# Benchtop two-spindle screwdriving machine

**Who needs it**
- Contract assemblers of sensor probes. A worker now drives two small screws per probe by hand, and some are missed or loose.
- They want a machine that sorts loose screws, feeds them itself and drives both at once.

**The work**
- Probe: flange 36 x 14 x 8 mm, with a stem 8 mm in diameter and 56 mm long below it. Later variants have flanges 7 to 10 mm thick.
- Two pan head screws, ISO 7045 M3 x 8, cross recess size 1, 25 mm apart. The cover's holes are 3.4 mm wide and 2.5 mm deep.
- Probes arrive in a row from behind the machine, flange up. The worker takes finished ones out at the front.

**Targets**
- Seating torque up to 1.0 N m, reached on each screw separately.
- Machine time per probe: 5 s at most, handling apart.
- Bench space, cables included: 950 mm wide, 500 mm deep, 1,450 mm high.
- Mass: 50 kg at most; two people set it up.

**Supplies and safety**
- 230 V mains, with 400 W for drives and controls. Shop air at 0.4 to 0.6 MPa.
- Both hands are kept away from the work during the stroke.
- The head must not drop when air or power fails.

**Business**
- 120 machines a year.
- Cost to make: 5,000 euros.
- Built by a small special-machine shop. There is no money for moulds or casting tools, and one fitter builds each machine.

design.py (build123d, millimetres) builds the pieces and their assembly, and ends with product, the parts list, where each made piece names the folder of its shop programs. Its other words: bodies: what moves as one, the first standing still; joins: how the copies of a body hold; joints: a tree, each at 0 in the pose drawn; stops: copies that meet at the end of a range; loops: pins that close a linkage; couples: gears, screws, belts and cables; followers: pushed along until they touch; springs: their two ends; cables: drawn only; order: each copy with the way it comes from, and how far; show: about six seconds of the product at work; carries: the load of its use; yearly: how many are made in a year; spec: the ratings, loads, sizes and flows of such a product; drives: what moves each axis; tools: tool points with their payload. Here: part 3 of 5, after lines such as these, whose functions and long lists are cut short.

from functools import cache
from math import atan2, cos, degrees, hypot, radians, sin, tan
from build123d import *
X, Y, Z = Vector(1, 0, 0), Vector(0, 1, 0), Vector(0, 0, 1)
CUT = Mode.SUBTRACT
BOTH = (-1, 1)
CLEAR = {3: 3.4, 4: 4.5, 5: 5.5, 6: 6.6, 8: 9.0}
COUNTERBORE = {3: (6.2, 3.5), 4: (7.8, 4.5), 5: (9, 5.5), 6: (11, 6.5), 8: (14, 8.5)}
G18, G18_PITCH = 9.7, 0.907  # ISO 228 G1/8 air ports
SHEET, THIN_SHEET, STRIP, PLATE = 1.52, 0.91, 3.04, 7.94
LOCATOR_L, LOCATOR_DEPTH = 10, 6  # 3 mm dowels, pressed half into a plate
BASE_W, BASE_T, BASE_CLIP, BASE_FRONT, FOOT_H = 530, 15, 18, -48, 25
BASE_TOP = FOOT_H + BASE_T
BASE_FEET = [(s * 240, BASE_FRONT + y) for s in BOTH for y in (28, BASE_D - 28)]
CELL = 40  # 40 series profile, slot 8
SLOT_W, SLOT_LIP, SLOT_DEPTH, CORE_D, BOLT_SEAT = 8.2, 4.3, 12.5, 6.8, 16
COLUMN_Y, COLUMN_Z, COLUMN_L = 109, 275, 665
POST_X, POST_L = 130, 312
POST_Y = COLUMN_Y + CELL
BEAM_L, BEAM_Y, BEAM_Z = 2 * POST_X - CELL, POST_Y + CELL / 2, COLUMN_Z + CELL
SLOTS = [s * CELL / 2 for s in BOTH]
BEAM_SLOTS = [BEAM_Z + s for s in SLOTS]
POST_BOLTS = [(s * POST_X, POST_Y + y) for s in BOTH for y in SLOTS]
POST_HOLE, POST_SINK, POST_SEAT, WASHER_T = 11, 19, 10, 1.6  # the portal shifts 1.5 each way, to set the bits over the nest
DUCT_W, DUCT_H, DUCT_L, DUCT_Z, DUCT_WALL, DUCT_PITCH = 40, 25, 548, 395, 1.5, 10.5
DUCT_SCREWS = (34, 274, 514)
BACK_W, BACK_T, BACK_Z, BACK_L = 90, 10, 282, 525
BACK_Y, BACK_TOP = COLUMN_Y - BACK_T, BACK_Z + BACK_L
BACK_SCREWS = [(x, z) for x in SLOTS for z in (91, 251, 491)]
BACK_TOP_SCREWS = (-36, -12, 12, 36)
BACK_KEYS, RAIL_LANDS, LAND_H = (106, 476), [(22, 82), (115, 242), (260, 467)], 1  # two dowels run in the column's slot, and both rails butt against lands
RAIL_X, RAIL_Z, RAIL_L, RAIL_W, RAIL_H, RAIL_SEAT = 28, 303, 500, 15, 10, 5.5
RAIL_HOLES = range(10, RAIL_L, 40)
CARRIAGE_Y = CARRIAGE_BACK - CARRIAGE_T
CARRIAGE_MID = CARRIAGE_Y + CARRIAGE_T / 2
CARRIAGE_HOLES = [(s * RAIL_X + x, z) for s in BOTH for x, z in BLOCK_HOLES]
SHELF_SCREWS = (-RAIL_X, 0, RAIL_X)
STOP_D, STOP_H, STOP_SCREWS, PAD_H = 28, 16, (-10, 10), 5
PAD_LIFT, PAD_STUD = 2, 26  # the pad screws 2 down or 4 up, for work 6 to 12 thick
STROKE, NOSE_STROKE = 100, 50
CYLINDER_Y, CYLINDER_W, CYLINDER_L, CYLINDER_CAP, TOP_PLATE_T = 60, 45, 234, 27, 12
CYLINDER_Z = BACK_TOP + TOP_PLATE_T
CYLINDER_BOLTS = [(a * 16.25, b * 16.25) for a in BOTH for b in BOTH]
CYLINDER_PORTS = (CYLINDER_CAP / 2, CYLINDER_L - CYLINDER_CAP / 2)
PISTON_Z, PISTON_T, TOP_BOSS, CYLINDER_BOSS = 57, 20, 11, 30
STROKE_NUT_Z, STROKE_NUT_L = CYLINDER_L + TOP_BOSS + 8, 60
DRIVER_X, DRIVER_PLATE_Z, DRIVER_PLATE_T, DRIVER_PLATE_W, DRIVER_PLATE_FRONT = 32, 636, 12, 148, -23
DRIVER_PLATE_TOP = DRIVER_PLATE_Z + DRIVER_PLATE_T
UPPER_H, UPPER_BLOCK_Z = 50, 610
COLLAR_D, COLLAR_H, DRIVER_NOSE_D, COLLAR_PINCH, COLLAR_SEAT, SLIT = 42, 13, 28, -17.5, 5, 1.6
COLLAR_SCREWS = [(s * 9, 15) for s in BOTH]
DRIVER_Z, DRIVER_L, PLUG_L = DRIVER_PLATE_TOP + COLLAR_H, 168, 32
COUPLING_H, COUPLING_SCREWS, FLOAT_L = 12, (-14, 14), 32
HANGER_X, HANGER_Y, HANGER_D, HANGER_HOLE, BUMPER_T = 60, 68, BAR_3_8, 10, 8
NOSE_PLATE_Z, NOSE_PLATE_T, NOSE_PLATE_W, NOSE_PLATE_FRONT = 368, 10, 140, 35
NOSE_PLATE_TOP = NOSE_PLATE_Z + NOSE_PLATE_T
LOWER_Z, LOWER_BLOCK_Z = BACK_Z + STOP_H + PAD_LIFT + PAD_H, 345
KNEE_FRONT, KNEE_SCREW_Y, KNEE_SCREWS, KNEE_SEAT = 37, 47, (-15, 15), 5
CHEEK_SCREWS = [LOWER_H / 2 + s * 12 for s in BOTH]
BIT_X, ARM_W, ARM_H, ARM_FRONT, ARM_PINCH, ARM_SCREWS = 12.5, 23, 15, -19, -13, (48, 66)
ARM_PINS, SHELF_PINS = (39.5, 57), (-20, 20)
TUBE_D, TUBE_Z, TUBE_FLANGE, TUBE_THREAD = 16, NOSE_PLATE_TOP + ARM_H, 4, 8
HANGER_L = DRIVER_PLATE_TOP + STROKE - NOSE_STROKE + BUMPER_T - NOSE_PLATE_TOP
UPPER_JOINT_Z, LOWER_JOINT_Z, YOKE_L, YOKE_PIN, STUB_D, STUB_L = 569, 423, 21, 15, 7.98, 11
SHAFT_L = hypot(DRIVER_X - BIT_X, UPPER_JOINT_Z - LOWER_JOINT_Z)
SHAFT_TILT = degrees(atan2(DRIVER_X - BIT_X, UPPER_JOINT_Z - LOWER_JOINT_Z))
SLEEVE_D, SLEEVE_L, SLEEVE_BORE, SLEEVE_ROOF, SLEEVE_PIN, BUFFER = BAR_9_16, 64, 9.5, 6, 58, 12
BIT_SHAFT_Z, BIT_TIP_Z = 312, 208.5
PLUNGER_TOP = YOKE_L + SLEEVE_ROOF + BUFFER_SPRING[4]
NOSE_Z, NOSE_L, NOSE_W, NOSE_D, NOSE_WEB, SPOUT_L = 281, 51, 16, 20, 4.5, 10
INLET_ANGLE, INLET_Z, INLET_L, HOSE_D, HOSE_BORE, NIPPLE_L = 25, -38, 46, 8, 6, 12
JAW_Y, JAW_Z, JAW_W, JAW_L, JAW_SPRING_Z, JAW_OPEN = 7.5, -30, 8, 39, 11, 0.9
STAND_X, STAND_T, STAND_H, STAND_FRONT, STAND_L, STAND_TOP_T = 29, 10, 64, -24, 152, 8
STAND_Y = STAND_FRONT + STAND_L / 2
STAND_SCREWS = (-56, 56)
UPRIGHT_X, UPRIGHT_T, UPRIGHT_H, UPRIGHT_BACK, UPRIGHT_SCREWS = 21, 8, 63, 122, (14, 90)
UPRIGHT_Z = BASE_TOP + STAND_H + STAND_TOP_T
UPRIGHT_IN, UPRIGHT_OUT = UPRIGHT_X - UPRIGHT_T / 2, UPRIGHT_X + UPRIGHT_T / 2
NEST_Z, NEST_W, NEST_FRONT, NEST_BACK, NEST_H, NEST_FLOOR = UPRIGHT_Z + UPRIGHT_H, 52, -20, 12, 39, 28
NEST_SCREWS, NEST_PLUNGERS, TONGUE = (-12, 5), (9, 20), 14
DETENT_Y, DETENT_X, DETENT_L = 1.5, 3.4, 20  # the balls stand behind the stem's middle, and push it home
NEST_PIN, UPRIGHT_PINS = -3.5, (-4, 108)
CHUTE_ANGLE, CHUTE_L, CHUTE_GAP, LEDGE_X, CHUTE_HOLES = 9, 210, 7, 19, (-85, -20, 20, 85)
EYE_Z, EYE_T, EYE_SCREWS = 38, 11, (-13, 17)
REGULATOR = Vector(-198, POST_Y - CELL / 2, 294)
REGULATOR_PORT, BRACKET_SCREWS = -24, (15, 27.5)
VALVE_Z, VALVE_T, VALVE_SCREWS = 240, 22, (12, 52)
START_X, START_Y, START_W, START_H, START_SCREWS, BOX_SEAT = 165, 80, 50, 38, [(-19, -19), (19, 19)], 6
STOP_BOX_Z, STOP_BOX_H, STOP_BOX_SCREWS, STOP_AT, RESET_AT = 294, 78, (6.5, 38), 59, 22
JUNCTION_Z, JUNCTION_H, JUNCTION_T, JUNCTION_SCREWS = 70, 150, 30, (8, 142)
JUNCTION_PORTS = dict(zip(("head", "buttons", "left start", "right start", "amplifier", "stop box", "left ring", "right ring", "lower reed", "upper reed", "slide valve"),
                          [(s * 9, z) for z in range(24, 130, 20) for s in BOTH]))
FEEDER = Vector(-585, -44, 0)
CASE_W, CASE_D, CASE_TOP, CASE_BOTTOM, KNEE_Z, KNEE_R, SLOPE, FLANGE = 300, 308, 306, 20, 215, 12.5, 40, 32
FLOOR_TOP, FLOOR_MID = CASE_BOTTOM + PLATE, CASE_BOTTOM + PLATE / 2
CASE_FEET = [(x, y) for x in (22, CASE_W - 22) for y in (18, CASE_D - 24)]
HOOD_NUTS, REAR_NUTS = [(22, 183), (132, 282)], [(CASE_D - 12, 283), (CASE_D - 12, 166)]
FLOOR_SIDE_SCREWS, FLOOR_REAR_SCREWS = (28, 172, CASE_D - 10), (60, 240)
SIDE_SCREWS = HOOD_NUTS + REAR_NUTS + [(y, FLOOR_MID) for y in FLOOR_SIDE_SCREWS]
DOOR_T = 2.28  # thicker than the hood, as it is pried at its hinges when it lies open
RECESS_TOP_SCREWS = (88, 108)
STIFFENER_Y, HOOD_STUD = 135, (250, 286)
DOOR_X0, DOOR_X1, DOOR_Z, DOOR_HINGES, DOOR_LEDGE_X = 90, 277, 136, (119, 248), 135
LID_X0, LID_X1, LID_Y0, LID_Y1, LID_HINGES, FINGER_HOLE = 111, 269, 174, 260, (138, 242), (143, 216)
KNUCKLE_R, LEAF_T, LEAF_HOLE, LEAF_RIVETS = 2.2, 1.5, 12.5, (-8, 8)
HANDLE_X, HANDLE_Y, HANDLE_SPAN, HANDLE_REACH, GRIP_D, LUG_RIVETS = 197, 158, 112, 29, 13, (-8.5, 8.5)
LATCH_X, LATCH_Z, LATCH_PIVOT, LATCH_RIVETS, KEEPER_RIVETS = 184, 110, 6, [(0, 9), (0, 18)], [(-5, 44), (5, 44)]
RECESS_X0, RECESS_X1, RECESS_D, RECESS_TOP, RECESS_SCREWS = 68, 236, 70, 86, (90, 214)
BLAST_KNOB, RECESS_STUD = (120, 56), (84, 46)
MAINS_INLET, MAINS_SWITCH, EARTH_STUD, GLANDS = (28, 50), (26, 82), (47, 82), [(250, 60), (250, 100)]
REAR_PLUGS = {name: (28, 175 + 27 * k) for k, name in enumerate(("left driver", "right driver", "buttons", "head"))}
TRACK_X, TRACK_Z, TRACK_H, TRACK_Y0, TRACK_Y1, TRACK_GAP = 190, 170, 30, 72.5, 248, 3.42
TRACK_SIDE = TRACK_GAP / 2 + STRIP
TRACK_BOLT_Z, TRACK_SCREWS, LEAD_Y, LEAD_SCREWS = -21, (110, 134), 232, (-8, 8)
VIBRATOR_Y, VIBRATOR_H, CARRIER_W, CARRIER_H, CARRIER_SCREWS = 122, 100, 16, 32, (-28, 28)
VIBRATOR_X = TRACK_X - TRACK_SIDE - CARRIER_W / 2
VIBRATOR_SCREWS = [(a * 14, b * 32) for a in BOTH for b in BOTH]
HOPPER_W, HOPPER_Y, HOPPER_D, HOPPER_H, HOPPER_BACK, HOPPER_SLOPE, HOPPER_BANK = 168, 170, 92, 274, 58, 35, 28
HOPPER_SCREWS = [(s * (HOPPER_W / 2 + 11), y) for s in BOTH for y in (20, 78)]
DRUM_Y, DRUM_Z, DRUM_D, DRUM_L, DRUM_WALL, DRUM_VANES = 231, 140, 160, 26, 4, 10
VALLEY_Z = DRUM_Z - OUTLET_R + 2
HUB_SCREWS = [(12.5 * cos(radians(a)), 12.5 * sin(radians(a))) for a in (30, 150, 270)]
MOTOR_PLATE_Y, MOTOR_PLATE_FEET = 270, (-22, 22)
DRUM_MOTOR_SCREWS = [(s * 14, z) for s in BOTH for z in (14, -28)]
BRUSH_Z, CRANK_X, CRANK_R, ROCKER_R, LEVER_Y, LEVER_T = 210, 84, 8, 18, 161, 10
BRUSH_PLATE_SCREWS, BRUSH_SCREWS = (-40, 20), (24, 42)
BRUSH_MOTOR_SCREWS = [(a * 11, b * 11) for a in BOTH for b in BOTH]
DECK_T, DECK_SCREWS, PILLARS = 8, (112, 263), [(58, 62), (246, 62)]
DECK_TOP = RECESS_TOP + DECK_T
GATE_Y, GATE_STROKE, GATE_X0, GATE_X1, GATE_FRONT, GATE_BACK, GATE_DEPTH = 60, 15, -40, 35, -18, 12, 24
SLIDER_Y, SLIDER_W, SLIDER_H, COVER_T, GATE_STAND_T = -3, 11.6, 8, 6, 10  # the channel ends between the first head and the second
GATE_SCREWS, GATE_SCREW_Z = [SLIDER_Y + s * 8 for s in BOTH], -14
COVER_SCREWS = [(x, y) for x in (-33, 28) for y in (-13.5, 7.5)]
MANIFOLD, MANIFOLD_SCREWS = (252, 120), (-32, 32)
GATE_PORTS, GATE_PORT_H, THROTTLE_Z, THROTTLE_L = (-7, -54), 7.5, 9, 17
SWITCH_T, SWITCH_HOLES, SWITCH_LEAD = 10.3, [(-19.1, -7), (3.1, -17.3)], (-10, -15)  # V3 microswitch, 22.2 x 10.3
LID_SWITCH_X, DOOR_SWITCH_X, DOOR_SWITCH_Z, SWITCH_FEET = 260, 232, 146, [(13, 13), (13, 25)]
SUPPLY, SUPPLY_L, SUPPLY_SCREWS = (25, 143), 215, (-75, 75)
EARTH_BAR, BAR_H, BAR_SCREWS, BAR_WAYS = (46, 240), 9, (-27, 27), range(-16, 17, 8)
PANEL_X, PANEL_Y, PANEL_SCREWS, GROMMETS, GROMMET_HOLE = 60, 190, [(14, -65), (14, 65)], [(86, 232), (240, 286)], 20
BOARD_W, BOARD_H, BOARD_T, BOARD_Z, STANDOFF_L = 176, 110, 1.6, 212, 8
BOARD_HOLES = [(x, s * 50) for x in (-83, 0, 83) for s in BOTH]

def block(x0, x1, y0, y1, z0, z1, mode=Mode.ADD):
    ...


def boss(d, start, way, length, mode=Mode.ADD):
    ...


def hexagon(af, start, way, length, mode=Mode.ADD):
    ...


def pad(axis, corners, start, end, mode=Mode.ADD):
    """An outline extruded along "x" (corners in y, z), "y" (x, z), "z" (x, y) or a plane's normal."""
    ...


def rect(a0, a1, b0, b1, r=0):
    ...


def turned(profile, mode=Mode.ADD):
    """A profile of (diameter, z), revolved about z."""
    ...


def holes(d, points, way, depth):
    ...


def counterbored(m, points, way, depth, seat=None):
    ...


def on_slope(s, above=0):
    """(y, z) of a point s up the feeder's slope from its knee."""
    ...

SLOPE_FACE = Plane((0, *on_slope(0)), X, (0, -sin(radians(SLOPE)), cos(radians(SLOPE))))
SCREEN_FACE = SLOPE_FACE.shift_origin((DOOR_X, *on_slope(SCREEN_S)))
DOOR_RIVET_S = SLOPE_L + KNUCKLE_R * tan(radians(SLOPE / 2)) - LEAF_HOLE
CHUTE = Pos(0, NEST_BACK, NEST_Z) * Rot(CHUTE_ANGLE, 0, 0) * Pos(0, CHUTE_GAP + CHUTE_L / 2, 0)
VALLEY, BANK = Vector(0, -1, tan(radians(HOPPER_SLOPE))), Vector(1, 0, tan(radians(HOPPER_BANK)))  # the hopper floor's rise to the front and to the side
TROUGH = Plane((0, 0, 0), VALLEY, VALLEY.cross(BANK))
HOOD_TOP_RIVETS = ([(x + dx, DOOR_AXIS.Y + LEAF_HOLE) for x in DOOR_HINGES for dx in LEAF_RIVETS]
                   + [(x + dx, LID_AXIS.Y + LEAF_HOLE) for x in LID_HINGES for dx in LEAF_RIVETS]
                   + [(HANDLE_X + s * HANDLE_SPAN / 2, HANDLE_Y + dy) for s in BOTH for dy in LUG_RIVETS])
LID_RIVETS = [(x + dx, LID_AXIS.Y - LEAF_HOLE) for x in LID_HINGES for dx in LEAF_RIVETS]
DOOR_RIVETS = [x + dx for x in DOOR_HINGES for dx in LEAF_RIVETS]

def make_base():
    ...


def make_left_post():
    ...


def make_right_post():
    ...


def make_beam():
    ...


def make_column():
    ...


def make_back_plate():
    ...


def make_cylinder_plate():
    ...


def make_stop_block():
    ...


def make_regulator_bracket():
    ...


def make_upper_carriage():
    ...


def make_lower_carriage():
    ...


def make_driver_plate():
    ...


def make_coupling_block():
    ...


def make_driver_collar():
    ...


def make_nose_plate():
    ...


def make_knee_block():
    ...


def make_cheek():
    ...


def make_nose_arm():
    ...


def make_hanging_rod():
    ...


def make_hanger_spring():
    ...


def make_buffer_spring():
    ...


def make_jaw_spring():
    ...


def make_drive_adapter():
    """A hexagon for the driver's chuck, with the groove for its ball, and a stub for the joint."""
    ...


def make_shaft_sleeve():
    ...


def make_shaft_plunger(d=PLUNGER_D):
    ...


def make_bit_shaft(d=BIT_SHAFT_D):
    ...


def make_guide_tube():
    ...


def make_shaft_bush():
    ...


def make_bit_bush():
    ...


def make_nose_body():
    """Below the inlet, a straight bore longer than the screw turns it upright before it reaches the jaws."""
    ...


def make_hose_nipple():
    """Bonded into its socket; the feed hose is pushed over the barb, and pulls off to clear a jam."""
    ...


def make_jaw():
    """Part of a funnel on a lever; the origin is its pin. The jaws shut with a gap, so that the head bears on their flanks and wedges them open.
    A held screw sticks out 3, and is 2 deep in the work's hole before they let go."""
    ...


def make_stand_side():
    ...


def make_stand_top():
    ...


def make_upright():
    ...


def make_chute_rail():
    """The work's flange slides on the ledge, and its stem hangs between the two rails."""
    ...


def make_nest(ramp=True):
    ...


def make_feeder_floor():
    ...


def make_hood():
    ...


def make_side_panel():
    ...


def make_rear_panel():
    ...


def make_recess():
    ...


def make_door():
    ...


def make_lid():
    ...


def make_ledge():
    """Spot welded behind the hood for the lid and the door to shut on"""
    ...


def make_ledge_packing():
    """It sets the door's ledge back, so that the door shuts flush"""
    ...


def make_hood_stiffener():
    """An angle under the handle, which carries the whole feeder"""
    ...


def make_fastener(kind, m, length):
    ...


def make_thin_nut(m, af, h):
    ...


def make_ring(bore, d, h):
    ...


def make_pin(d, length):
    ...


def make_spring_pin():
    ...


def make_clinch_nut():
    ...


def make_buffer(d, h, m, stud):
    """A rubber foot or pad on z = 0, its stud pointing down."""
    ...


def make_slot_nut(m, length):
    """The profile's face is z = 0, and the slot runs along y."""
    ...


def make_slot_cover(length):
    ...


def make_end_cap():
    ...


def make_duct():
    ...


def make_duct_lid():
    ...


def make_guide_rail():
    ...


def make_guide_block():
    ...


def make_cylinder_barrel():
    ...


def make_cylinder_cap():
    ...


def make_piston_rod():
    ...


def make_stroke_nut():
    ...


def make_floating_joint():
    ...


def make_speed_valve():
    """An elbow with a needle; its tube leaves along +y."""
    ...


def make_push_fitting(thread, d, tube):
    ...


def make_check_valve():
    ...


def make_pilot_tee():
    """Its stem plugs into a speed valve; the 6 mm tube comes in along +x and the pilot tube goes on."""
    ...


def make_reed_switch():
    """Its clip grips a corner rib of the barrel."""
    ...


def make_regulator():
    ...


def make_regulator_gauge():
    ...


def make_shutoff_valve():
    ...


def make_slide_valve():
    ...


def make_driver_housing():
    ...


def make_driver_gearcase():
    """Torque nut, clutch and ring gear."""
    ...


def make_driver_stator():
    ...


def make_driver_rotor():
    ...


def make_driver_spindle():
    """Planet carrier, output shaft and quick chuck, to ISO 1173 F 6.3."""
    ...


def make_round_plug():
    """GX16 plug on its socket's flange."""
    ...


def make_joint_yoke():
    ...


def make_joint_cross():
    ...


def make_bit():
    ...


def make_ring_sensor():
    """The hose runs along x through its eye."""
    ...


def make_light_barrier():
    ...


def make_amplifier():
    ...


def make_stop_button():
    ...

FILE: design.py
def make_reset_button():
    with BuildPart() as button:
        turned([(0, -24), (16, -24), (16, 0), (19, 0), (19, 4), (14, 4), (14, 5), (0, 5)])
    return button.part


def make_stop_box():
    """It lies on a profile's face, z = 0, and runs along y."""
    with BuildPart() as box:
        pad("z", rect(-CELL / 2, CELL / 2, 0, STOP_BOX_H, 4), 0, CELL)
        counterbored(5, [(0, y, CELL) for y in STOP_BOX_SCREWS], -Z, CELL, CELL - BOX_SEAT)
        holes(22, [(0, STOP_AT, CELL)], -Z, 37)  # IEC 60947-5-1
        holes(16, [(0, RESET_AT, CELL)], -Z, 37)
        boss(12, (CELL / 2, RESET_AT, 14), X, 8)  # cord grip
        holes(4, [(0, RESET_AT, 14)], X, CELL)
        block(7, 18, RESET_AT - 6, STOP_AT + 6, 8, 22, CUT)  # room for the wires
    return box.part


def make_start_box():
    """A collar round the button keeps elbows and falling things off it."""
    w = START_W / 2
    with BuildPart() as box:
        pad("z", rect(-w, w, -w, w, 4), 0, START_H)
        turned(rect(32, 37, START_H, START_H + 12))
        counterbored(4, [(x, y, START_H) for x, y in START_SCREWS], -Z, START_H, START_H - BOX_SEAT)
        holes(22, [(0, 0, START_H)], -Z, 34)
        boss(12, (0, w, 14), Y, 3)  # cord grip
    return box.part


def make_start_button():
    with BuildPart() as button:
        turned([(0, -30), (22, -30), (22, 0), (29, 0), (29, 7), (24, 7), (24, 10, 1.5), (0, 10)])
    return button.part


def make_junction_box():
    with BuildPart() as box:
        pad("z", rect(-CELL / 2, CELL / 2, 0, JUNCTION_H, 4), 0, JUNCTION_T - 6)
        counterbored(5, [(0, y, JUNCTION_T) for y in JUNCTION_SCREWS], -Z, JUNCTION_T, JUNCTION_T - BOX_SEAT)
        for x, y in JUNCTION_PORTS.values():
            hexagon(12, (x, y, JUNCTION_T), -Z, 6)
        holes(6, [(x, y, JUNCTION_T) for x, y in JUNCTION_PORTS.values()], -Z, 6)
    return box.part


def make_guard_switch():
    """The shut lid or door lies on z = 0, and holds the sprung plunger 1 pressed in."""
    with BuildPart() as switch:
        pad("y", rect(-22, 6, -20.2, -4.1, 2), 0, SWITCH_T)
        boss(3, (0, SWITCH_T / 2, 0), -Z, 5)
        holes(3.2, [(x, 0, z) for x, z in SWITCH_HOLES], Y, SWITCH_T)
    return switch.part


def make_grommet():
    with BuildPart() as grommet:
        turned([(15, -2), (24, -2), (24, 0), (GROMMET_HOLE, 0), (GROMMET_HOLE, STRIP), (22, STRIP), (20.5, STRIP + 2), (15, STRIP + 2)])
    return grommet.part


def make_earth_bar():
    with BuildPart() as bar:
        block(-4.5, 4.5, -33, 33, 0, BAR_H)
        holes(CLEAR[4], [(0, y, 0) for y in BAR_SCREWS], Z, BAR_H)
        for y in BAR_WAYS:
            boss(6, (0, y, BAR_H), Z, 3)
    return bar.part


def make_gland():
    with BuildPart() as gland:
        turned([(8, -8), (16, -8), (16, 0), (15.2, 5.5), (21, 5.5), (21, 19), (15.2, 25), (8, 25)])
        hexagon(19, (0, 0, 0), Z, 3.5)
        holes(8, [(0, 0, 0)], Z, 4)
    return gland.part


def make_power_supply():
    with BuildPart() as supply:
        block(-15, 15, -SUPPLY_L / 2, SUPPLY_L / 2, 0, 115)
        block(3, 15, SUPPLY_L / 2 - 15, SUPPLY_L / 2, 6, 115, CUT)  # down to the cover of its terminals
        holes(3, [(0, y, 0) for y in SUPPLY_SCREWS], Z, 5)
    return supply.part


def make_vibrator():
    with BuildPart() as vibrator:
        block(-21, 21, -41, 41, 0, 36)
        block(-16, 16, -16, 20, 36, 76)
        block(-18, 18, -36, 41, VIBRATOR_H - 14, VIBRATOR_H)
        for y in (-38, 28):
            pad("x", [(y, 36), (y + 2, 36), (y + 12, VIBRATOR_H - 14), (y + 10, VIBRATOR_H - 14)], -16, 16)
        holes(4, [(x, y, 0) for x, y in VIBRATOR_SCREWS], Z, 10)
        holes(4, [(0, y, VIBRATOR_H) for y in CARRIER_SCREWS], -Z, 10)
    return vibrator.part


def make_drum_motor():
    with BuildPart() as motor:
        pad("z", rect(-20, 20, -36, 22, 4), -26, 0)
        boss(25, (6, -36, -13), -Y, 56)
        boss(12, (0, 0, 0), Z, 4)
        turned([(0, 4), (8.05, 4), (8.05, -8), (30, -8), (30, -18), (0, -18)], CUT)
        holes(4, [(x, y, 0) for x, y in DRUM_MOTOR_SCREWS], -Z, 8)
    return motor.part


def make_brush_motor():
    with BuildPart() as motor:
        turned([(6.05, 6), (12, 6), (12, 0), (37, 0), (37, -24), (33, -24), (33, -54), (0, -54), (0, -18), (22, -18), (22, -8), (6.05, -8)])
        holes(3, [(x, y, 0) for x, y in BRUSH_MOTOR_SCREWS], -Z, 7)
    return motor.part


def make_motor_shaft(d, length, wheel):
    """The last wheel of a gear motor and its shaft, with the flat toward +x."""
    with BuildPart() as shaft:
        turned([(0, length), (d - 1, length), (d - 0.02, length - 0.5), (d - 0.02, -8.1), (wheel, -8.1), (wheel, -17.9), (0, -17.9)])
        block(d / 2 - 0.5, d, -d, d, 9, length, CUT)
    return shaft.part


def make_ball_plunger():
    with BuildPart() as plunger:
        boss(5, (0, 0, 0), -Z, DETENT_L - 1)
        with Locations((0, 0, 1.5 - DETENT_L)):
            Sphere(1.5)
        hexagon(2.5, (0, 0, 0), -Z, 2.5, CUT)
    return plunger.part


def make_brush():
    with BuildPart() as brush:
        pad("z", [(3, 5), (8, 5), (8, -14), (2, -14), (3, -36.5), (-3, -36.5), (-2, -14), (-3, -14), (-3, -7), (3, -7)], -49, -17)
        holes(CLEAR[3], [(3, 0, -z) for z in BRUSH_SCREWS], X, 5)
    return brush.part


def make_gate_sensor():
    with BuildPart() as sensor:
        boss(5, (0, 0, 0.5 - COVER_T), Z, 22)
        hexagon(8, (0, 0, 0), Z, 2.5)
    return sensor.part


# ---------------------------------------------------------------- places

def facing(point, out, across=None):
    """A place whose z points along out."""
    return Plane(origin=point, x_dir=across, z_dir=out).location


def in_slot(point, out, along):
    return facing(point, out, along.cross(out))


def fed(x, y, z):
    return FEEDER + Vector(x, y, z)


def front(x, y, z):
    return facing(fed(x, y, z), -Y, X)


def spot(place, x=0, y=0, z=0):
    return (place * Pos(x, y, z)).position


def heading(place, way=Z):
    return spot(place, *way) - place.position


HANDS = ("left", "right")
SIDES = (Rot(0, 0, 180), Rot(0, 0, 0))
DRIVERS = [Pos(s * DRIVER_X, 0, DRIVER_Z) for s in BOTH]
UPPER_JOINTS = [side * Pos(DRIVER_X, 0, UPPER_JOINT_Z) for side in SIDES]
LOWER_JOINTS = [side * Pos(BIT_X, 0, LOWER_JOINT_Z) for side in SIDES]
SHAFTS = [joint * Rot(0, SHAFT_TILT, 0) * Rot(0, 0, 90) for joint in UPPER_JOINTS]
NOSES = [side * Pos(BIT_X, 0, NOSE_Z) for side in SIDES]
JAW_SEATS = [nose * side for nose in NOSES for side in SIDES]
JAWS = [seat * Pos(0, JAW_Y, JAW_Z) * Rot(JAW_OPEN, 0, 0) for seat in JAW_SEATS]
JAW_SPRINGS = [seat * facing((0, NOSE_WEB - 1, JAW_Z + JAW_SPRING_Z), Y) for seat in JAW_SEATS]
HANGERS = [Pos(s * HANGER_X, HANGER_Y, NOSE_PLATE_TOP) for s in BOTH]
CYLINDER = Pos(0, CYLINDER_Y, CYLINDER_Z)
SPEED_VALVES = [CYLINDER * facing((CYLINDER_W / 2, 0, z), X, -Z) for z in CYLINDER_PORTS]
ROD_NUTS = [Pos(0, CYLINDER_Y, DRIVER_PLATE_TOP + COUPLING_H + FLOAT_L), CYLINDER * Pos(0, 0, STROKE_NUT_Z + STROKE_NUT_L)]  # they lock the floating joint and the stroke nut
REEDS = [CYLINDER * Pos(*CYLINDER_BOLTS[-1], PISTON_Z + PISTON_T / 2 + z) for z in (0, STROKE)]
CHECK_VALVE = Pos(44, 52, 943)
PILOT_TEE = SPEED_VALVES[1] * facing((0, 20, 9), Y, X)
DUCT = Pos(SLOTS[0], POST_Y, DUCT_Z)
SLIDE_VALVE = Pos(-POST_X, POST_Y + CELL, VALVE_Z)
AIR_IN, AIR_OUT = [facing(REGULATOR + way * 20 + Z * REGULATOR_PORT, way, -X) for way in (Y, -Y)]
RING_SENSORS = [Pos(-149, 86, 454) * Rot(0, 0, -56) * Rot(0, 6, 0), Pos(74, 162, 411) * Rot(0, 0, -63) * Rot(0, -4, 0) * Rot(180, 0, 0)]
EYES = [Pos(s * (UPRIGHT_OUT + EYE_T / 2), 0, UPRIGHT_Z + EYE_Z) for s in BOTH]
AMPLIFIER = CHUTE * Pos(-UPRIGHT_IN, 0, 0)
CASE = Pos(FEEDER)
SCREEN = CASE * SCREEN_FACE.location
HANDLE = CASE * Pos(HANDLE_X, HANDLE_Y, CASE_TOP + GRIP_D / 2)
LATCH = CASE * Pos(LATCH_X, 0, LATCH_Z)
HOPPER = CASE * Pos(TRACK_X, HOPPER_Y, FLOOR_TOP)
TRACK = CASE * Pos(TRACK_X, TRACK_Y0, TRACK_Z)
VIBRATOR = CASE * Pos(VIBRATOR_X, VIBRATOR_Y, FLOOR_TOP)
DRUM = front(TRACK_X, DRUM_Y + DRUM_L, DRUM_Z)
DRUM_MOTOR = front(TRACK_X, MOTOR_PLATE_Y + DECK_T, DRUM_Z)
BRUSH_MOTOR, CRANK, ROCKER = front(CRANK_X, HOPPER_Y, BRUSH_Z), front(CRANK_X, LEVER_Y, BRUSH_Z), front(TRACK_X, LEVER_Y, BRUSH_Z)
LINK_PINS = [CRANK * Pos(0, CRANK_R, LEVER_T), ROCKER * Pos(0, ROCKER_R, LEVER_T)]
GATE = CASE * Pos(TRACK_X, GATE_Y, TRACK_Z)
GATE_CYLINDER = GATE * facing((GATE_X0 - GATE_STAND_T, SLIDER_Y, SLIDER_H / 2), X, Y)
GATE_TOP = GATE * Pos(0, 0, SLIDER_H + COVER_T)
NIPPLES = ([nose * Pos(0, 0, INLET_Z) * Rot(0, INLET_ANGLE, 0) * Pos(0, 0, INLET_L) for nose in NOSES]
           + [GATE * facing((s * GATE_STROKE, 0, -GATE_DEPTH), -Z) for s in BOTH])
BOARD = facing(fed(PANEL_X - STANDOFF_L, PANEL_Y, BOARD_Z), -X, -Y)
BLASTS = [GATE_TOP * Pos(s * GATE_STROKE, 0, 0) for s in BOTH]
GATE_THROTTLES = [Pos(spot(GATE_CYLINDER, 0, GATE_PORT_H, z)) for z in GATE_PORTS]
BLAST_REGULATOR = front(BLAST_KNOB[0], RECESS_D + SHEET, BLAST_KNOB[1])
BANKS = [CASE * Pos(TRACK_X, HOPPER_Y + HOPPER_BACK, VALLEY_Z) * bank for bank in
         (TROUGH.location, facing((0, 0, 0), VALLEY.cross(Vector(-1, 0, BANK.Z)), VALLEY) * Pos(0, 0, SHEET))]
GUARD_SWITCHES = [CASE * Pos(LID_SWITCH_X, HOPPER_Y + SHEET, CASE_TOP - SHEET), facing(fed(DOOR_SWITCH_X, DOOR_T, DOOR_SWITCH_Z), -Y, Z)]
SOCKETS = {name: facing(fed(x, CASE_D, z), Y, X) for name, (x, z) in REAR_PLUGS.items()}
STARTS = [Pos(s * START_X, START_Y, BASE_TOP) for s in BOTH]
STOP_BOX = facing((POST_X, COLUMN_Y, STOP_BOX_Z), -Y, X)
JUNCTION = facing((-POST_X, POST_Y + CELL, JUNCTION_Z), Y, -X)
LOCATORS = [  # the middle of each dowel, the way that it sticks out, and what it is pressed into
    *[((s * STAND_X, STAND_Y, UPRIGHT_Z - STAND_TOP_T), -Z, "Stand top-1") for s in BOTH],
    *[((s * UPRIGHT_X, y, UPRIGHT_Z), Z, "Stand top-1") for s in BOTH for y in UPRIGHT_PINS],
    *[((s * UPRIGHT_IN, NEST_PIN, NEST_Z - TONGUE / 2), X * -s, f"Upright-{n}") for n, s in enumerate(BOTH, 1)],
    *[((x, CARRIAGE_MID, NOSE_PLATE_Z), -Z, "Nose plate-1") for x in SHELF_PINS],
    *[((s * BIT_X, y, NOSE_PLATE_TOP), Z, "Nose plate-1") for s in BOTH for y in ARM_PINS]]
EARTH = facing(fed(EARTH_STUD[0], CASE_D, EARTH_STUD[1]), -Y)
RECESS_EARTH = facing(fed(RECESS_STUD[0], RECESS_D, RECESS_STUD[1]), Y)
HOOD_EARTH = facing(fed(SHEET, *HOOD_STUD), X)
POST_OUT, POST_IN, POST_TOP, COLUMN_MID = POST_X + CELL / 2, POST_X - CELL / 2, BASE_TOP + POST_L, COLUMN_Y + CELL / 2
HANGER_TOP = NOSE_PLATE_TOP + HANGER_L
CASE_SIDES = ((0, X), (CASE_W, -X))


def cap(m, length, points, way, sunk=0):
    """Screws whose heads bear at points, or sunk below them; True is the usual counterbore."""
    depth = COUNTERBORE[m][1] if sunk is True else sunk
    return [(("Cap screw", m, length), facing(Vector(p) + way * depth, -way)) for p in points]


def other(kind, m, length, points, way):
    return [((kind, m, length), facing(p, -way)) for p in points]


def button(m, length, points, way):
    return other("Button screw", m, length, points, way)


def rivet(points, way, t=SHEET):
    return other("Rivet", 3, t + LEAF_T, [p - way * LEAF_T for p in points], way)


def each(lists):
    return [item for items in lists for item in items]


# Threads on the two carriages, the spindles, the track, the feeder's drives and the earth bar go in with medium threadlocker.
# The posts' bolts are tightened last, with the head let down so that both bits centre in the holes of a sample part.
FASTENERS = {
    "posts": cap(8, 25, [(x, y, FOOT_H) for x, y in POST_BOLTS], Z, POST_SEAT - WASHER_T),
    "beam": each(cap(8, 45, [(s * POST_OUT, BEAM_Y, z) for z in BEAM_SLOTS], X * -s, BOLT_SEAT) for s in BOTH),
    "column": cap(8, 35, [(x, POST_Y + CELL, z) for x in SLOTS for z in BEAM_SLOTS], -Y, BOLT_SEAT),

    "back plate": cap(5, 16, [(x, BACK_Y, BACK_Z + z) for x, z in BACK_SCREWS], Y, True),
    "rails": cap(3, 12, [(s * RAIL_X, BACK_Y - RAIL_SEAT, RAIL_Z + z) for s in BOTH for z in RAIL_HOLES], Y),
    "stop block": cap(5, 30, [(x, BACK_Y - STOP_D, BACK_Z + STOP_H / 2) for x in STOP_SCREWS], Y, True),
    "lower blocks": cap(3, 10, [(x, CARRIAGE_Y, LOWER_BLOCK_Z + z) for x, z in CARRIAGE_HOLES], Y, True),
    "upper blocks": cap(3, 10, [(x, CARRIAGE_Y, UPPER_BLOCK_Z + z) for x, z in CARRIAGE_HOLES], Y, True),
    "knee": cap(5, 40, [(x, KNEE_FRONT, LOWER_BLOCK_Z) for x in KNEE_SCREWS], Y, KNEE_SEAT),
    "cheeks": each(button(m, 16, [(s * (BACK_W / 2 + PLATE), y, LOWER_Z + z) for z in CHEEK_SCREWS], X * -s) for s in BOTH for m, y in ((6, KNEE_SCREW_Y), (4, CARRIAGE_MID))),
    "nose plate": cap(5, 16, [(x, CARRIAGE_MID, NOSE_PLATE_TOP) for x in SHELF_SCREWS] + [(s * RAIL_X, KNEE_SCREW_Y, NOSE_PLATE_TOP) for s in BOTH], -Z, True),
    "arms": cap(5, 22, [(s * BIT_X, y, TUBE_Z) for s in BOTH for y in ARM_SCREWS], -Z),
    "tube clamps": each(cap(4, 16, [(s * (BIT_X + ARM_W / 2), ARM_PINCH, TUBE_Z - ARM_H / 2)], X * -s, True) for s in BOTH),
    "driver plate": cap(5, 16, [(x, CARRIAGE_MID, DRIVER_PLATE_TOP) for x in SHELF_SCREWS], -Z, True),
    "coupling": cap(5, 20, [(x, CYLINDER_Y, DRIVER_PLATE_Z) for x in COUPLING_SCREWS], Z),
    "collars": cap(3, 20, [(s * DRIVER_X + x, y, DRIVER_PLATE_Z) for s in BOTH for x, y in COLLAR_SCREWS], Z),
    "driver clamps": each(cap(3, 14, [(s * (DRIVER_X + COLLAR_SEAT), COLLAR_PINCH, DRIVER_Z - COLLAR_H / 2)], X * -s) for s in BOTH),
    "hangers": cap(6, 12, [(s * HANGER_X, HANGER_Y, HANGER_TOP + 1.6) for s in BOTH], -Z),
    "cylinder": cap(6, 16, [(x, CYLINDER_Y + y, BACK_TOP) for x, y in CYLINDER_BOLTS], Z, True),
    "cylinder plate": cap(5, 16, [(x, BACK_Y + BACK_T / 2, CYLINDER_Z) for x in BACK_TOP_SCREWS], -Z, True),
    "duct": button(5, 12, [spot(DUCT, 0, DUCT_WALL, z) for z in DUCT_SCREWS], -Y),
    "regulator": button(5, 12, [(-POST_OUT - STRIP, REGULATOR.Y, REGULATOR.Z + z) for z in BRACKET_SCREWS], X),
    "slide valve": cap(5, 30, [spot(SLIDE_VALVE, 0, VALVE_T, z) for z in VALVE_SCREWS], -Y),
    "stop box": cap(5, 16, [spot(STOP_BOX, 0, y, BOX_SEAT) for y in STOP_BOX_SCREWS], Y),
    "junction box": cap(5, 16, [spot(JUNCTION, 0, y, BOX_SEAT) for y in JUNCTION_SCREWS], -Y),
    "start boxes": cap(4, 16, [spot(box, x, y, BOX_SEAT) for box in STARTS for x, y in START_SCREWS], -Z),
    "stand": cap(6, 20, [(s * STAND_X, STAND_Y + y, FOOT_H) for s in BOTH for y in STAND_SCREWS], Z, True),
    "stand top": cap(4, 12, [(s * STAND_X, STAND_Y + y, UPRIGHT_Z) for s in BOTH for y in STAND_SCREWS], -Z, True),
    "uprights": cap(4, 12, [(s * UPRIGHT_X, y, UPRIGHT_Z - STAND_TOP_T) for s in BOTH for y in UPRIGHT_SCREWS], Z, True),
    "nest": each(button(4, 16, [(s * UPRIGHT_OUT, y, NEST_Z - TONGUE / 2) for y in NEST_SCREWS], X * -s) for s in BOTH),
    "chute": each(button(4, 16, [spot(CHUTE, s * UPRIGHT_OUT, y, -TONGUE / 2) for y in CHUTE_HOLES[:2]], X * -s) for s in BOTH),
    "amplifier": button(4, 20, [spot(AMPLIFIER, -12, y, -TONGUE / 2) for y in CHUTE_HOLES[2:]], X),
    "light barrier": each(button(3, 16, [spot(eye, s * EYE_T / 2, y) for y in EYE_SCREWS], X * -s) for s, eye in zip(BOTH, EYES)),
    "hopper": cap(4, 8, [spot(HOPPER, x, y, SHEET) for x, y in HOPPER_SCREWS], -Z),
    "brush motor": cap(3, 10, [spot(BRUSH_MOTOR, x, y, DECK_T) for x, y in BRUSH_MOTOR_SCREWS], Y, True),
    "brush plate": button(4, 8, [fed(TRACK_X + x, HOPPER_Y + SHEET, BRUSH_Z) for x in BRUSH_PLATE_SCREWS], -Y),
    "brush": cap(3, 12, [spot(ROCKER, 8, 0, -z) for z in BRUSH_SCREWS], -X),
    "crank": other("Set screw", 4, 6, [spot(CRANK, 8.5, 0, LEVER_T / 2)], -X),
    "rocker": other("Set screw", 4, 6, [spot(ROCKER, 9, 0, LEVER_T / 2)], -X),
    "vibrator": cap(4, 16, [spot(VIBRATOR, x, y, -PLATE) for x, y in VIBRATOR_SCREWS], Z),
    "carrier": cap(4, 35, [spot(VIBRATOR, 0, y, VIBRATOR_H + CARRIER_H) for y in CARRIER_SCREWS], -Z, True),
    "track": cap(4, 20, [fed(TRACK_X + TRACK_SIDE + SHEET, y, TRACK_Z + TRACK_BOLT_Z) for y in TRACK_SCREWS], -X),
    "lead-ins": button(3, 16, [fed(TRACK_X + TRACK_SIDE + THIN_SHEET, LEAD_Y + y, TRACK_Z + TRACK_BOLT_Z) for y in LEAD_SCREWS], -X),
    "lead-in nuts": other("Lock nut", 3, 0, [fed(TRACK_X - TRACK_SIDE - THIN_SHEET, LEAD_Y + y, TRACK_Z + TRACK_BOLT_Z) for y in LEAD_SCREWS], X),
    "drum": button(3, 10, [spot(DRUM, x, y, DRUM_WALL) for x, y in HUB_SCREWS], Y),
    "hub": other("Set screw", 4, 12, [spot(DRUM, 0, 15.5, -6)], -Z),
    "drum motor": cap(4, 10, [spot(DRUM_MOTOR, x, y, DECK_T) for x, y in DRUM_MOTOR_SCREWS], Y, True),
    "motor plate": cap(4, 16, [fed(TRACK_X + x, MOTOR_PLATE_Y + DECK_T / 2, CASE_BOTTOM) for x in MOTOR_PLATE_FEET], Z),
    "pillars": cap(4, 16, [fed(x, y, CASE_BOTTOM) for x, y in PILLARS], Z),
    "deck": cap(4, 16, [fed(x, y, DECK_TOP) for x, y in PILLARS], -Z),
    "gate stand": cap(4, 16, [spot(GATE, GATE_X0 - GATE_STAND_T / 2, y, RECESS_TOP - TRACK_Z) for y in GATE_SCREWS], Z),
    "gate": cap(4, 16, [spot(GATE, GATE_X0 - GATE_STAND_T, y, GATE_SCREW_Z) for y in GATE_SCREWS], X),
    "gate cover": cap(3, 12, [spot(GATE_TOP, x, y) for x, y in COVER_SCREWS], -Z),
    "manifold": cap(4, 25, [fed(MANIFOLD[0], MANIFOLD[1] + y, FLOOR_TOP + 18) for y in MANIFOLD_SCREWS], -Z),
    "supply": cap(3, 12, [fed(SUPPLY[0], SUPPLY[1] + y, CASE_BOTTOM) for y in SUPPLY_SCREWS], Z),
    "board panel": cap(4, 10, [fed(PANEL_X + x, PANEL_Y + y, FLOOR_TOP + STRIP) for x, y in PANEL_SCREWS], -Z),
    "board": button(3, 6, [spot(BOARD, x, y, BOARD_T) for x, y in BOARD_HOLES], X),
    "recess": button(3, 6, [fed(x, RECESS_D, FLOOR_MID) for x in RECESS_SCREWS], Y),
    "recess top": button(3, 6, [fed(x, RECESS_D + SHEET, RECESS_TOP + DECK_T / 2) for x in RECESS_TOP_SCREWS], -Y),
    "rear panel": button(3, 6, [fed(x, CASE_D, FLOOR_MID) for x in FLOOR_REAR_SCREWS], -Y),
    "hood": button(3, 6, [fed(x, 0, RECESS_TOP + DECK_T / 2) for x in DECK_SCREWS], Y),
    "side panels": each(button(3, 6, [fed(x, y, z) for y, z in SIDE_SCREWS], way) for x, way in CASE_SIDES),
    "earth bar": cap(4, 16, [fed(EARTH_BAR[0], EARTH_BAR[1] + y, FLOOR_TOP + BAR_H) for y in BAR_SCREWS], -Z),
    **{name: button(3, 16, [spot(switch, x, -SHEET, z) for x, z in SWITCH_HOLES], heading(switch, Y))
       + other("Lock nut", 3, 0, [spot(switch, x, SWITCH_T, z) for x, z in SWITCH_HOLES], heading(switch, -Y))
       for name, switch in zip(("lid switch", "door switch"), GUARD_SWITCHES)},
    "switch bracket": cap(3, 10, [fed(DOOR_SWITCH_X + x, y, DECK_TOP + SHEET) for x, y in SWITCH_FEET], -Z),
    "hood top": rivet([fed(x, y, CASE_TOP) for x, y in HOOD_TOP_RIVETS], -Z),
    "lid": rivet([fed(x, y, CASE_TOP) for x, y in LID_RIVETS], -Z),
    "door": rivet([fed(x, *on_slope(DOOR_RIVET_S)) for x in DOOR_RIVETS], -SLOPE_FACE.z_dir, DOOR_T),
    "keeper": rivet([spot(LATCH, x, 0, z) for x, z in KEEPER_RIVETS], Y, DOOR_T),
    "latch": rivet([spot(LATCH, x, 0, z) for x, z in LATCH_RIVETS], Y),
}
STANDARDS = {"Cap screw": "ISO4762", "Button screw": "ISO7380", "Set screw": "ISO4026", "Lock nut": "ISO10511", "Rivet": "RIVET"}


def label(kind, m, length):
    return f"{m}x{length:g}" if kind == "Rivet" else f"M{m}x{length}" if length else f"M{m}"


def placed(*size):
    return [place * make_fastener(*size) for kind, place in each(FASTENERS.values()) if kind == size]


def screws(*groups):
    """The names of the fasteners in those groups."""
    counts, names = {}, []
    for group, members in FASTENERS.items():
        for size, _ in members:
            counts[size] = counts.get(size, 0) + 1
            if group in groups:
                names.append(f"{size[0]} {label(*size)}-{counts[size]}")
    return names


def copies(piece, places):
    return [place * piece for place in places]


if __name__ == "__main__":
    assembly = Compound(children=[
        Pos(0, 0, FOOT_H) * make_base(),  # Base-1
        *copies(make_buffer(38, FOOT_H, 6, 8), [facing((x, y, FOOT_H), -Z) for x, y in BASE_FEET]),  # Base foot
        Pos(-POST_X, POST_Y, BASE_TOP) * Rot(0, 0, 90) * make_left_post(),  # Left post-1
        Pos(POST_X, POST_Y, BASE_TOP) * Rot(0, 0, 90) * make_right_post(),  # Right post-1
        facing((-POST_IN, BEAM_Y, BEAM_Z), X, Z) * make_beam(),  # Beam-1
        Pos(0, COLUMN_MID, COLUMN_Z) * make_column(),  # Column-1
        *copies(make_end_cap(), [*[Pos(s * POST_X, POST_Y, POST_TOP) * Rot(0, 0, 90) for s in BOTH],
                                 Pos(0, COLUMN_MID, COLUMN_Z + COLUMN_L), facing((0, COLUMN_MID, COLUMN_Z), -Z, X)]),  # End cap
        *copies(make_slot_nut(8, 20), [in_slot((x, POST_Y, z), Y, Z) for x in SLOTS for z in BEAM_SLOTS]),  # Slot nut M8
        *copies(make_ring(8.4, 16, WASHER_T), [Pos(x, y, FOOT_H + POST_SEAT - WASHER_T) for x, y in POST_BOLTS]),  # Post washer
        *copies(make_slot_nut(5, 12), [*[in_slot((x, COLUMN_Y, BACK_Z + z), -Y, Z) for x, z in BACK_SCREWS],
                                       *[in_slot(spot(DUCT, z=z), Y, Z) for z in DUCT_SCREWS],
                                       *[in_slot((-POST_OUT, REGULATOR.Y, REGULATOR.Z + z), -X, Z) for z in BRACKET_SCREWS],
                                       *[in_slot(spot(SLIDE_VALVE, z=z), Y, Z) for z in VALVE_SCREWS],
                                       *[in_slot(spot(STOP_BOX, y=y), -Y, Z) for y in STOP_BOX_SCREWS],
                                       *[in_slot(spot(JUNCTION, y=y), Y, Z) for y in JUNCTION_SCREWS]]),  # Slot nut M5
        *copies(make_slot_cover(POST_L), [in_slot((-POST_X, COLUMN_Y, BASE_TOP), -Y, Z), in_slot((POST_X, POST_Y + CELL, BASE_TOP), Y, Z),
                                          *[in_slot((s * POST_OUT, BEAM_Y, BASE_TOP), X * s, Z) for s in BOTH],
                                          *[in_slot((s * POST_IN, COLUMN_MID, BASE_TOP), X * -s, Z) for s in BOTH],
                                          in_slot((POST_OUT, COLUMN_MID, BASE_TOP), X, Z)]),  # Post strip
        *copies(make_slot_cover(REGULATOR.Z - BASE_TOP), [in_slot((-POST_OUT, COLUMN_MID, BASE_TOP), -X, Z), in_slot((POST_X, COLUMN_Y, BASE_TOP), -Y, Z)]),  # Lower strip
        in_slot((-POST_OUT, COLUMN_MID, POST_TOP), -X, -Z) * make_slot_cover(24),  # Upper strip-1
        *copies(make_slot_cover(COLUMN_L), [in_slot((s * CELL, COLUMN_MID, COLUMN_Z), X * s, Z) for s in BOTH]),  # Column strip
        *copies(make_slot_cover(COLUMN_Z + COLUMN_L - CYLINDER_Z), [in_slot((x, COLUMN_Y, CYLINDER_Z), -Y, Z) for x in SLOTS]),  # Face strip
        in_slot((-POST_IN, BEAM_Y, BEAM_Z + CELL), Z, X) * make_slot_cover(BEAM_L),  # Top strip-1
        *copies(make_slot_cover(POST_IN - CELL), [in_slot((s * CELL, POST_Y, z), -Y, X * s) for s in BOTH for z in BEAM_SLOTS]),  # Beam strip
        DUCT * make_duct(),  # Duct-1
        DUCT * make_duct_lid(),  # Duct lid-1
        Pos(0, BACK_Y, BACK_Z) * make_back_plate(),  # Back plate-1
        *copies(make_guide_rail(), [Pos(s * RAIL_X, BACK_Y, RAIL_Z) for s in BOTH]),  # Guide rail
        *copies(make_guide_block(), [Pos(s * RAIL_X, BACK_Y, z) for z in (LOWER_BLOCK_Z, UPPER_BLOCK_Z) for s in BOTH]),  # Guide block
        Pos(0, BACK_Y, BACK_Z) * make_stop_block(),  # Stop block-1
        Pos(0, CARRIAGE_MID, LOWER_Z - PAD_H) * make_buffer(13, PAD_H, 6, PAD_STUD),  # Stop pad-1
        facing((0, CARRIAGE_MID, BACK_Z), -Z) * make_thin_nut(6, 10, 3),  # Stop nut-1
        *copies(make_pin(8, 12), [facing((SLOTS[1], BACK_Y + 2, BACK_Z + z), Y) for z in BACK_KEYS]),  # Key dowel
        *copies(make_pin(3, LOCATOR_L), [facing(at, way) * Pos(0, 0, -LOCATOR_L / 2) for at, way, _ in LOCATORS]),  # Locating pin
        Pos(0, CYLINDER_Y, BACK_TOP) * make_cylinder_plate(),  # Cylinder plate-1
        CYLINDER * make_cylinder_barrel(),  # Cylinder barrel-1
        *copies(make_cylinder_cap(), [CYLINDER, CYLINDER * facing((0, 0, CYLINDER_L), -Z, X)]),  # Cylinder cap
        CYLINDER * make_piston_rod(),  # Piston rod-1
        CYLINDER * Pos(0, 0, CYLINDER_L + TOP_BOSS) * make_ring(12, 26, 8),  # Stroke buffer-1
        CYLINDER * Pos(0, 0, STROKE_NUT_Z) * make_stroke_nut(),  # Stroke nut-1
        *copies(make_speed_valve(), SPEED_VALVES),  # Speed valve
        *copies(make_reed_switch(), REEDS),  # Reed switch
        CHECK_VALVE * make_check_valve(),  # Check valve-1
        PILOT_TEE * make_pilot_tee(),  # Pilot tee-1
        *copies(make_thin_nut(10, 16, 5), ROD_NUTS),  # Rod nut
        Pos(0, CYLINDER_Y, DRIVER_PLATE_TOP + COUPLING_H) * make_floating_joint(),  # Floating joint-1
        Pos(0, CYLINDER_Y, DRIVER_PLATE_TOP) * make_coupling_block(),  # Coupling block-1
        Pos(0, CARRIAGE_Y, DRIVER_PLATE_Z - UPPER_H) * make_upper_carriage(),  # Upper carriage-1
        Pos(0, 0, DRIVER_PLATE_Z) * make_driver_plate(),  # Driver plate-1
        *copies(make_driver_collar(), [Pos(-DRIVER_X, 0, DRIVER_PLATE_TOP), DRIVERS[1] * Rot(0, 180, 0)]),  # Driver collar
        *copies(make_driver_housing(), DRIVERS),  # Driver housing
        *copies(make_driver_gearcase(), DRIVERS),  # Driver gearcase
        *copies(make_driver_stator(), DRIVERS),  # Driver stator
        *copies(make_driver_rotor(), DRIVERS),  # Driver rotor
        *copies(make_driver_spindle(), DRIVERS),  # Driver spindle
        *copies(make_round_plug(), [d * Pos(0, 0, DRIVER_L) for d in DRIVERS]),  # Driver plug
        *copies(make_drive_adapter(), [j * Pos(0, 0, YOKE_L) for j in UPPER_JOINTS]),  # Drive adapter
        *copies(make_joint_yoke(), [*UPPER_JOINTS, *[s * Rot(180, 0, 0) for s in SHAFTS], *[s * Pos(0, 0, -SHAFT_L) for s in SHAFTS],
                                    *[j * Rot(180, 0, 0) for j in LOWER_JOINTS]]),  # Joint yoke
        *copies(make_joint_cross(), UPPER_JOINTS + LOWER_JOINTS),  # Joint cross
        *copies(make_spring_pin(), [p * facing((0, -8, z), Y) for places, z in ((UPPER_JOINTS, YOKE_PIN), (SHAFTS, -YOKE_PIN), (SHAFTS, YOKE_PIN - SHAFT_L),
                                     (LOWER_JOINTS, -YOKE_PIN)) for p in places]),  # Cross pin
        *copies(make_pin(3, 14), [s * facing((0, -7, -YOKE_L - SLEEVE_PIN), Y) for s in SHAFTS]),  # Drive pin
        *copies(make_shaft_sleeve(), [s * Pos(0, 0, -YOKE_L) for s in SHAFTS]),  # Shaft sleeve
        *copies(make_buffer_spring(), [s * Pos(0, 0, -PLUNGER_TOP) for s in SHAFTS]),  # Buffer spring
        *copies(make_shaft_plunger(), [s * Pos(0, 0, -PLUNGER_TOP) for s in SHAFTS]),  # Shaft plunger
        *copies(make_bit_shaft(), [Pos(s * BIT_X, 0, BIT_SHAFT_Z) for s in BOTH]),  # Bit shaft
        *copies(make_bit(), [Pos(s * BIT_X, 0, BIT_SHAFT_Z) for s in BOTH]),  # Bit
        Pos(0, CARRIAGE_Y, LOWER_Z) * make_lower_carriage(),  # Lower carriage-1
        Pos(0, KNEE_FRONT, LOWER_Z) * make_knee_block(),  # Knee block-1
        *copies(make_cheek(), [Pos(s * (BACK_W + PLATE) / 2, KNEE_FRONT, LOWER_Z) for s in BOTH]),  # Cheek
        Pos(0, 0, NOSE_PLATE_Z) * make_nose_plate(),  # Nose plate-1
        *copies(make_nose_arm(), [Pos(-BIT_X, 0, NOSE_PLATE_TOP), Pos(BIT_X, 0, TUBE_Z) * Rot(0, 180, 0)]),  # Nose arm
        *copies(make_hanging_rod(), HANGERS),  # Hanging rod
        *copies(make_hanger_spring(), HANGERS),  # Hanger spring
        *copies(make_ring(9.3, 26, BUMPER_T), [h * Pos(0, 0, HANGER_L - BUMPER_T) for h in HANGERS]),  # Hanger bumper
        *copies(make_ring(6.4, 18, 1.6), [h * Pos(0, 0, HANGER_L) for h in HANGERS]),  # Hanger washer
        *copies(make_guide_tube(), [Pos(s * BIT_X, 0, TUBE_Z) for s in BOTH]),  # Guide tube
        *copies(make_shaft_bush(), [Pos(s * BIT_X, 0, TUBE_Z + TUBE_FLANGE - 30) for s in BOTH]),  # Shaft bush
        *copies(make_bit_bush(), [n * facing((0, 0, 10 - TUBE_THREAD), -Z) for n in NOSES]),  # Bit bush
        *copies(make_nose_body(), NOSES),  # Nose body
        *copies(make_hose_nipple(), NIPPLES),  # Hose nipple
        *copies(make_jaw(), JAWS),  # Jaw
        *copies(make_pin(2.5, NOSE_W), [seat * facing((-NOSE_W / 2, JAW_Y, JAW_Z), X) for seat in JAW_SEATS]),  # Jaw pin
        *copies(make_jaw_spring(), JAW_SPRINGS),  # Jaw spring
        *copies(make_stand_side(), [Pos(s * STAND_X, STAND_Y, BASE_TOP) for s in BOTH]),  # Stand side
        *copies(make_pin(5, 20), [Pos(s * STAND_X, STAND_Y, BASE_TOP - 10) for s in BOTH]),  # Dowel
        Pos(0, STAND_Y, BASE_TOP + STAND_H) * make_stand_top(),  # Stand top-1
        *copies(make_upright(), [Pos(s * UPRIGHT_X, 0, UPRIGHT_Z) for s in BOTH]),  # Upright
        *copies(make_chute_rail(), [CHUTE * side for side in SIDES]),  # Chute rail
        Pos(0, 0, NEST_Z) * make_nest(),  # Nest-1
        *copies(make_ball_plunger(), [facing((s * (DETENT_X + DETENT_L), DETENT_Y, NEST_Z + z), X * s) for s in BOTH for z in NEST_PLUNGERS]),  # Ball plunger
        *copies(make_light_barrier(), EYES),  # Light barrier
        AMPLIFIER * make_amplifier(),  # Amplifier-1
        Pos(REGULATOR) * make_regulator_bracket(),  # Regulator bracket-1
        Pos(REGULATOR) * make_regulator(),  # Regulator-1
        *copies(make_ring(30, 40, 8), [Pos(REGULATOR + Z * STRIP), BLAST_REGULATOR * Pos(0, 0, SHEET)]),  # Regulator nut
        facing(REGULATOR + (-20, 0, REGULATOR_PORT), -X) * make_regulator_gauge(),  # Regulator gauge-1
        AIR_IN * make_shutoff_valve(),  # Shutoff valve-1
        AIR_OUT * make_push_fitting(G18, 15, 8),  # Outlet fitting-1
        SLIDE_VALVE * make_slide_valve(),  # Slide valve-1
        *copies(make_ring_sensor(), RING_SENSORS),  # Ring sensor
        JUNCTION * make_junction_box(),  # Junction box-1
        STOP_BOX * make_stop_box(),  # Stop box-1
        STOP_BOX * Pos(0, STOP_AT, CELL) * make_stop_button(),  # Stop button-1
        STOP_BOX * Pos(0, RESET_AT, CELL) * make_reset_button(),  # Reset button-1
        *copies(make_start_box(), STARTS),  # Start box
        *copies(make_start_button(), [box * Pos(0, 0, START_H) for box in STARTS]),  # Start button
        CASE * Pos(0, 0, CASE_BOTTOM) * make_feeder_floor(),  # Feeder floor-1
        *copies(make_buffer(30, CASE_BOTTOM, 6, 7), [facing(fed(x, y, CASE_BOTTOM), -Z) for x, y in CASE_FEET]),  # Feeder foot
        CASE * make_hood(),  # Hood-1
        *copies(make_side_panel(), [CASE, CASE * Pos(CASE_W - SHEET, 0, 0)]),  # Side panel
        CASE * Pos(0, CASE_D, 0) * make_rear_panel(),  # Rear panel-1
        *copies(make_clinch_nut(), [facing(fed(x, y, z) + way * 2 * SHEET, way) for nuts in (HOOD_NUTS, REAR_NUTS) for x, way in CASE_SIDES for y, z in nuts]),  # Clinch nut
        CASE * make_recess(),  # Recess-1
        CASE * make_door(),  # Door-1
        CASE * Pos(LID_X0, LID_Y0, CASE_TOP) * make_lid(),  # Lid-1

        *copies(make_ledge(), [CASE * Pos(TRACK_X, LID_Y0, CASE_TOP - SHEET), front(DOOR_LEDGE_X, DOOR_T, DOOR_Z)]),  # Ledge
        front(DOOR_LEDGE_X, SHEET, DOOR_Z) * make_ledge_packing(),  # Ledge packing-1
        CASE * Pos(CASE_W / 2, STIFFENER_Y, CASE_TOP - SHEET) * make_hood_stiffener(),  # Hood stiffener-1
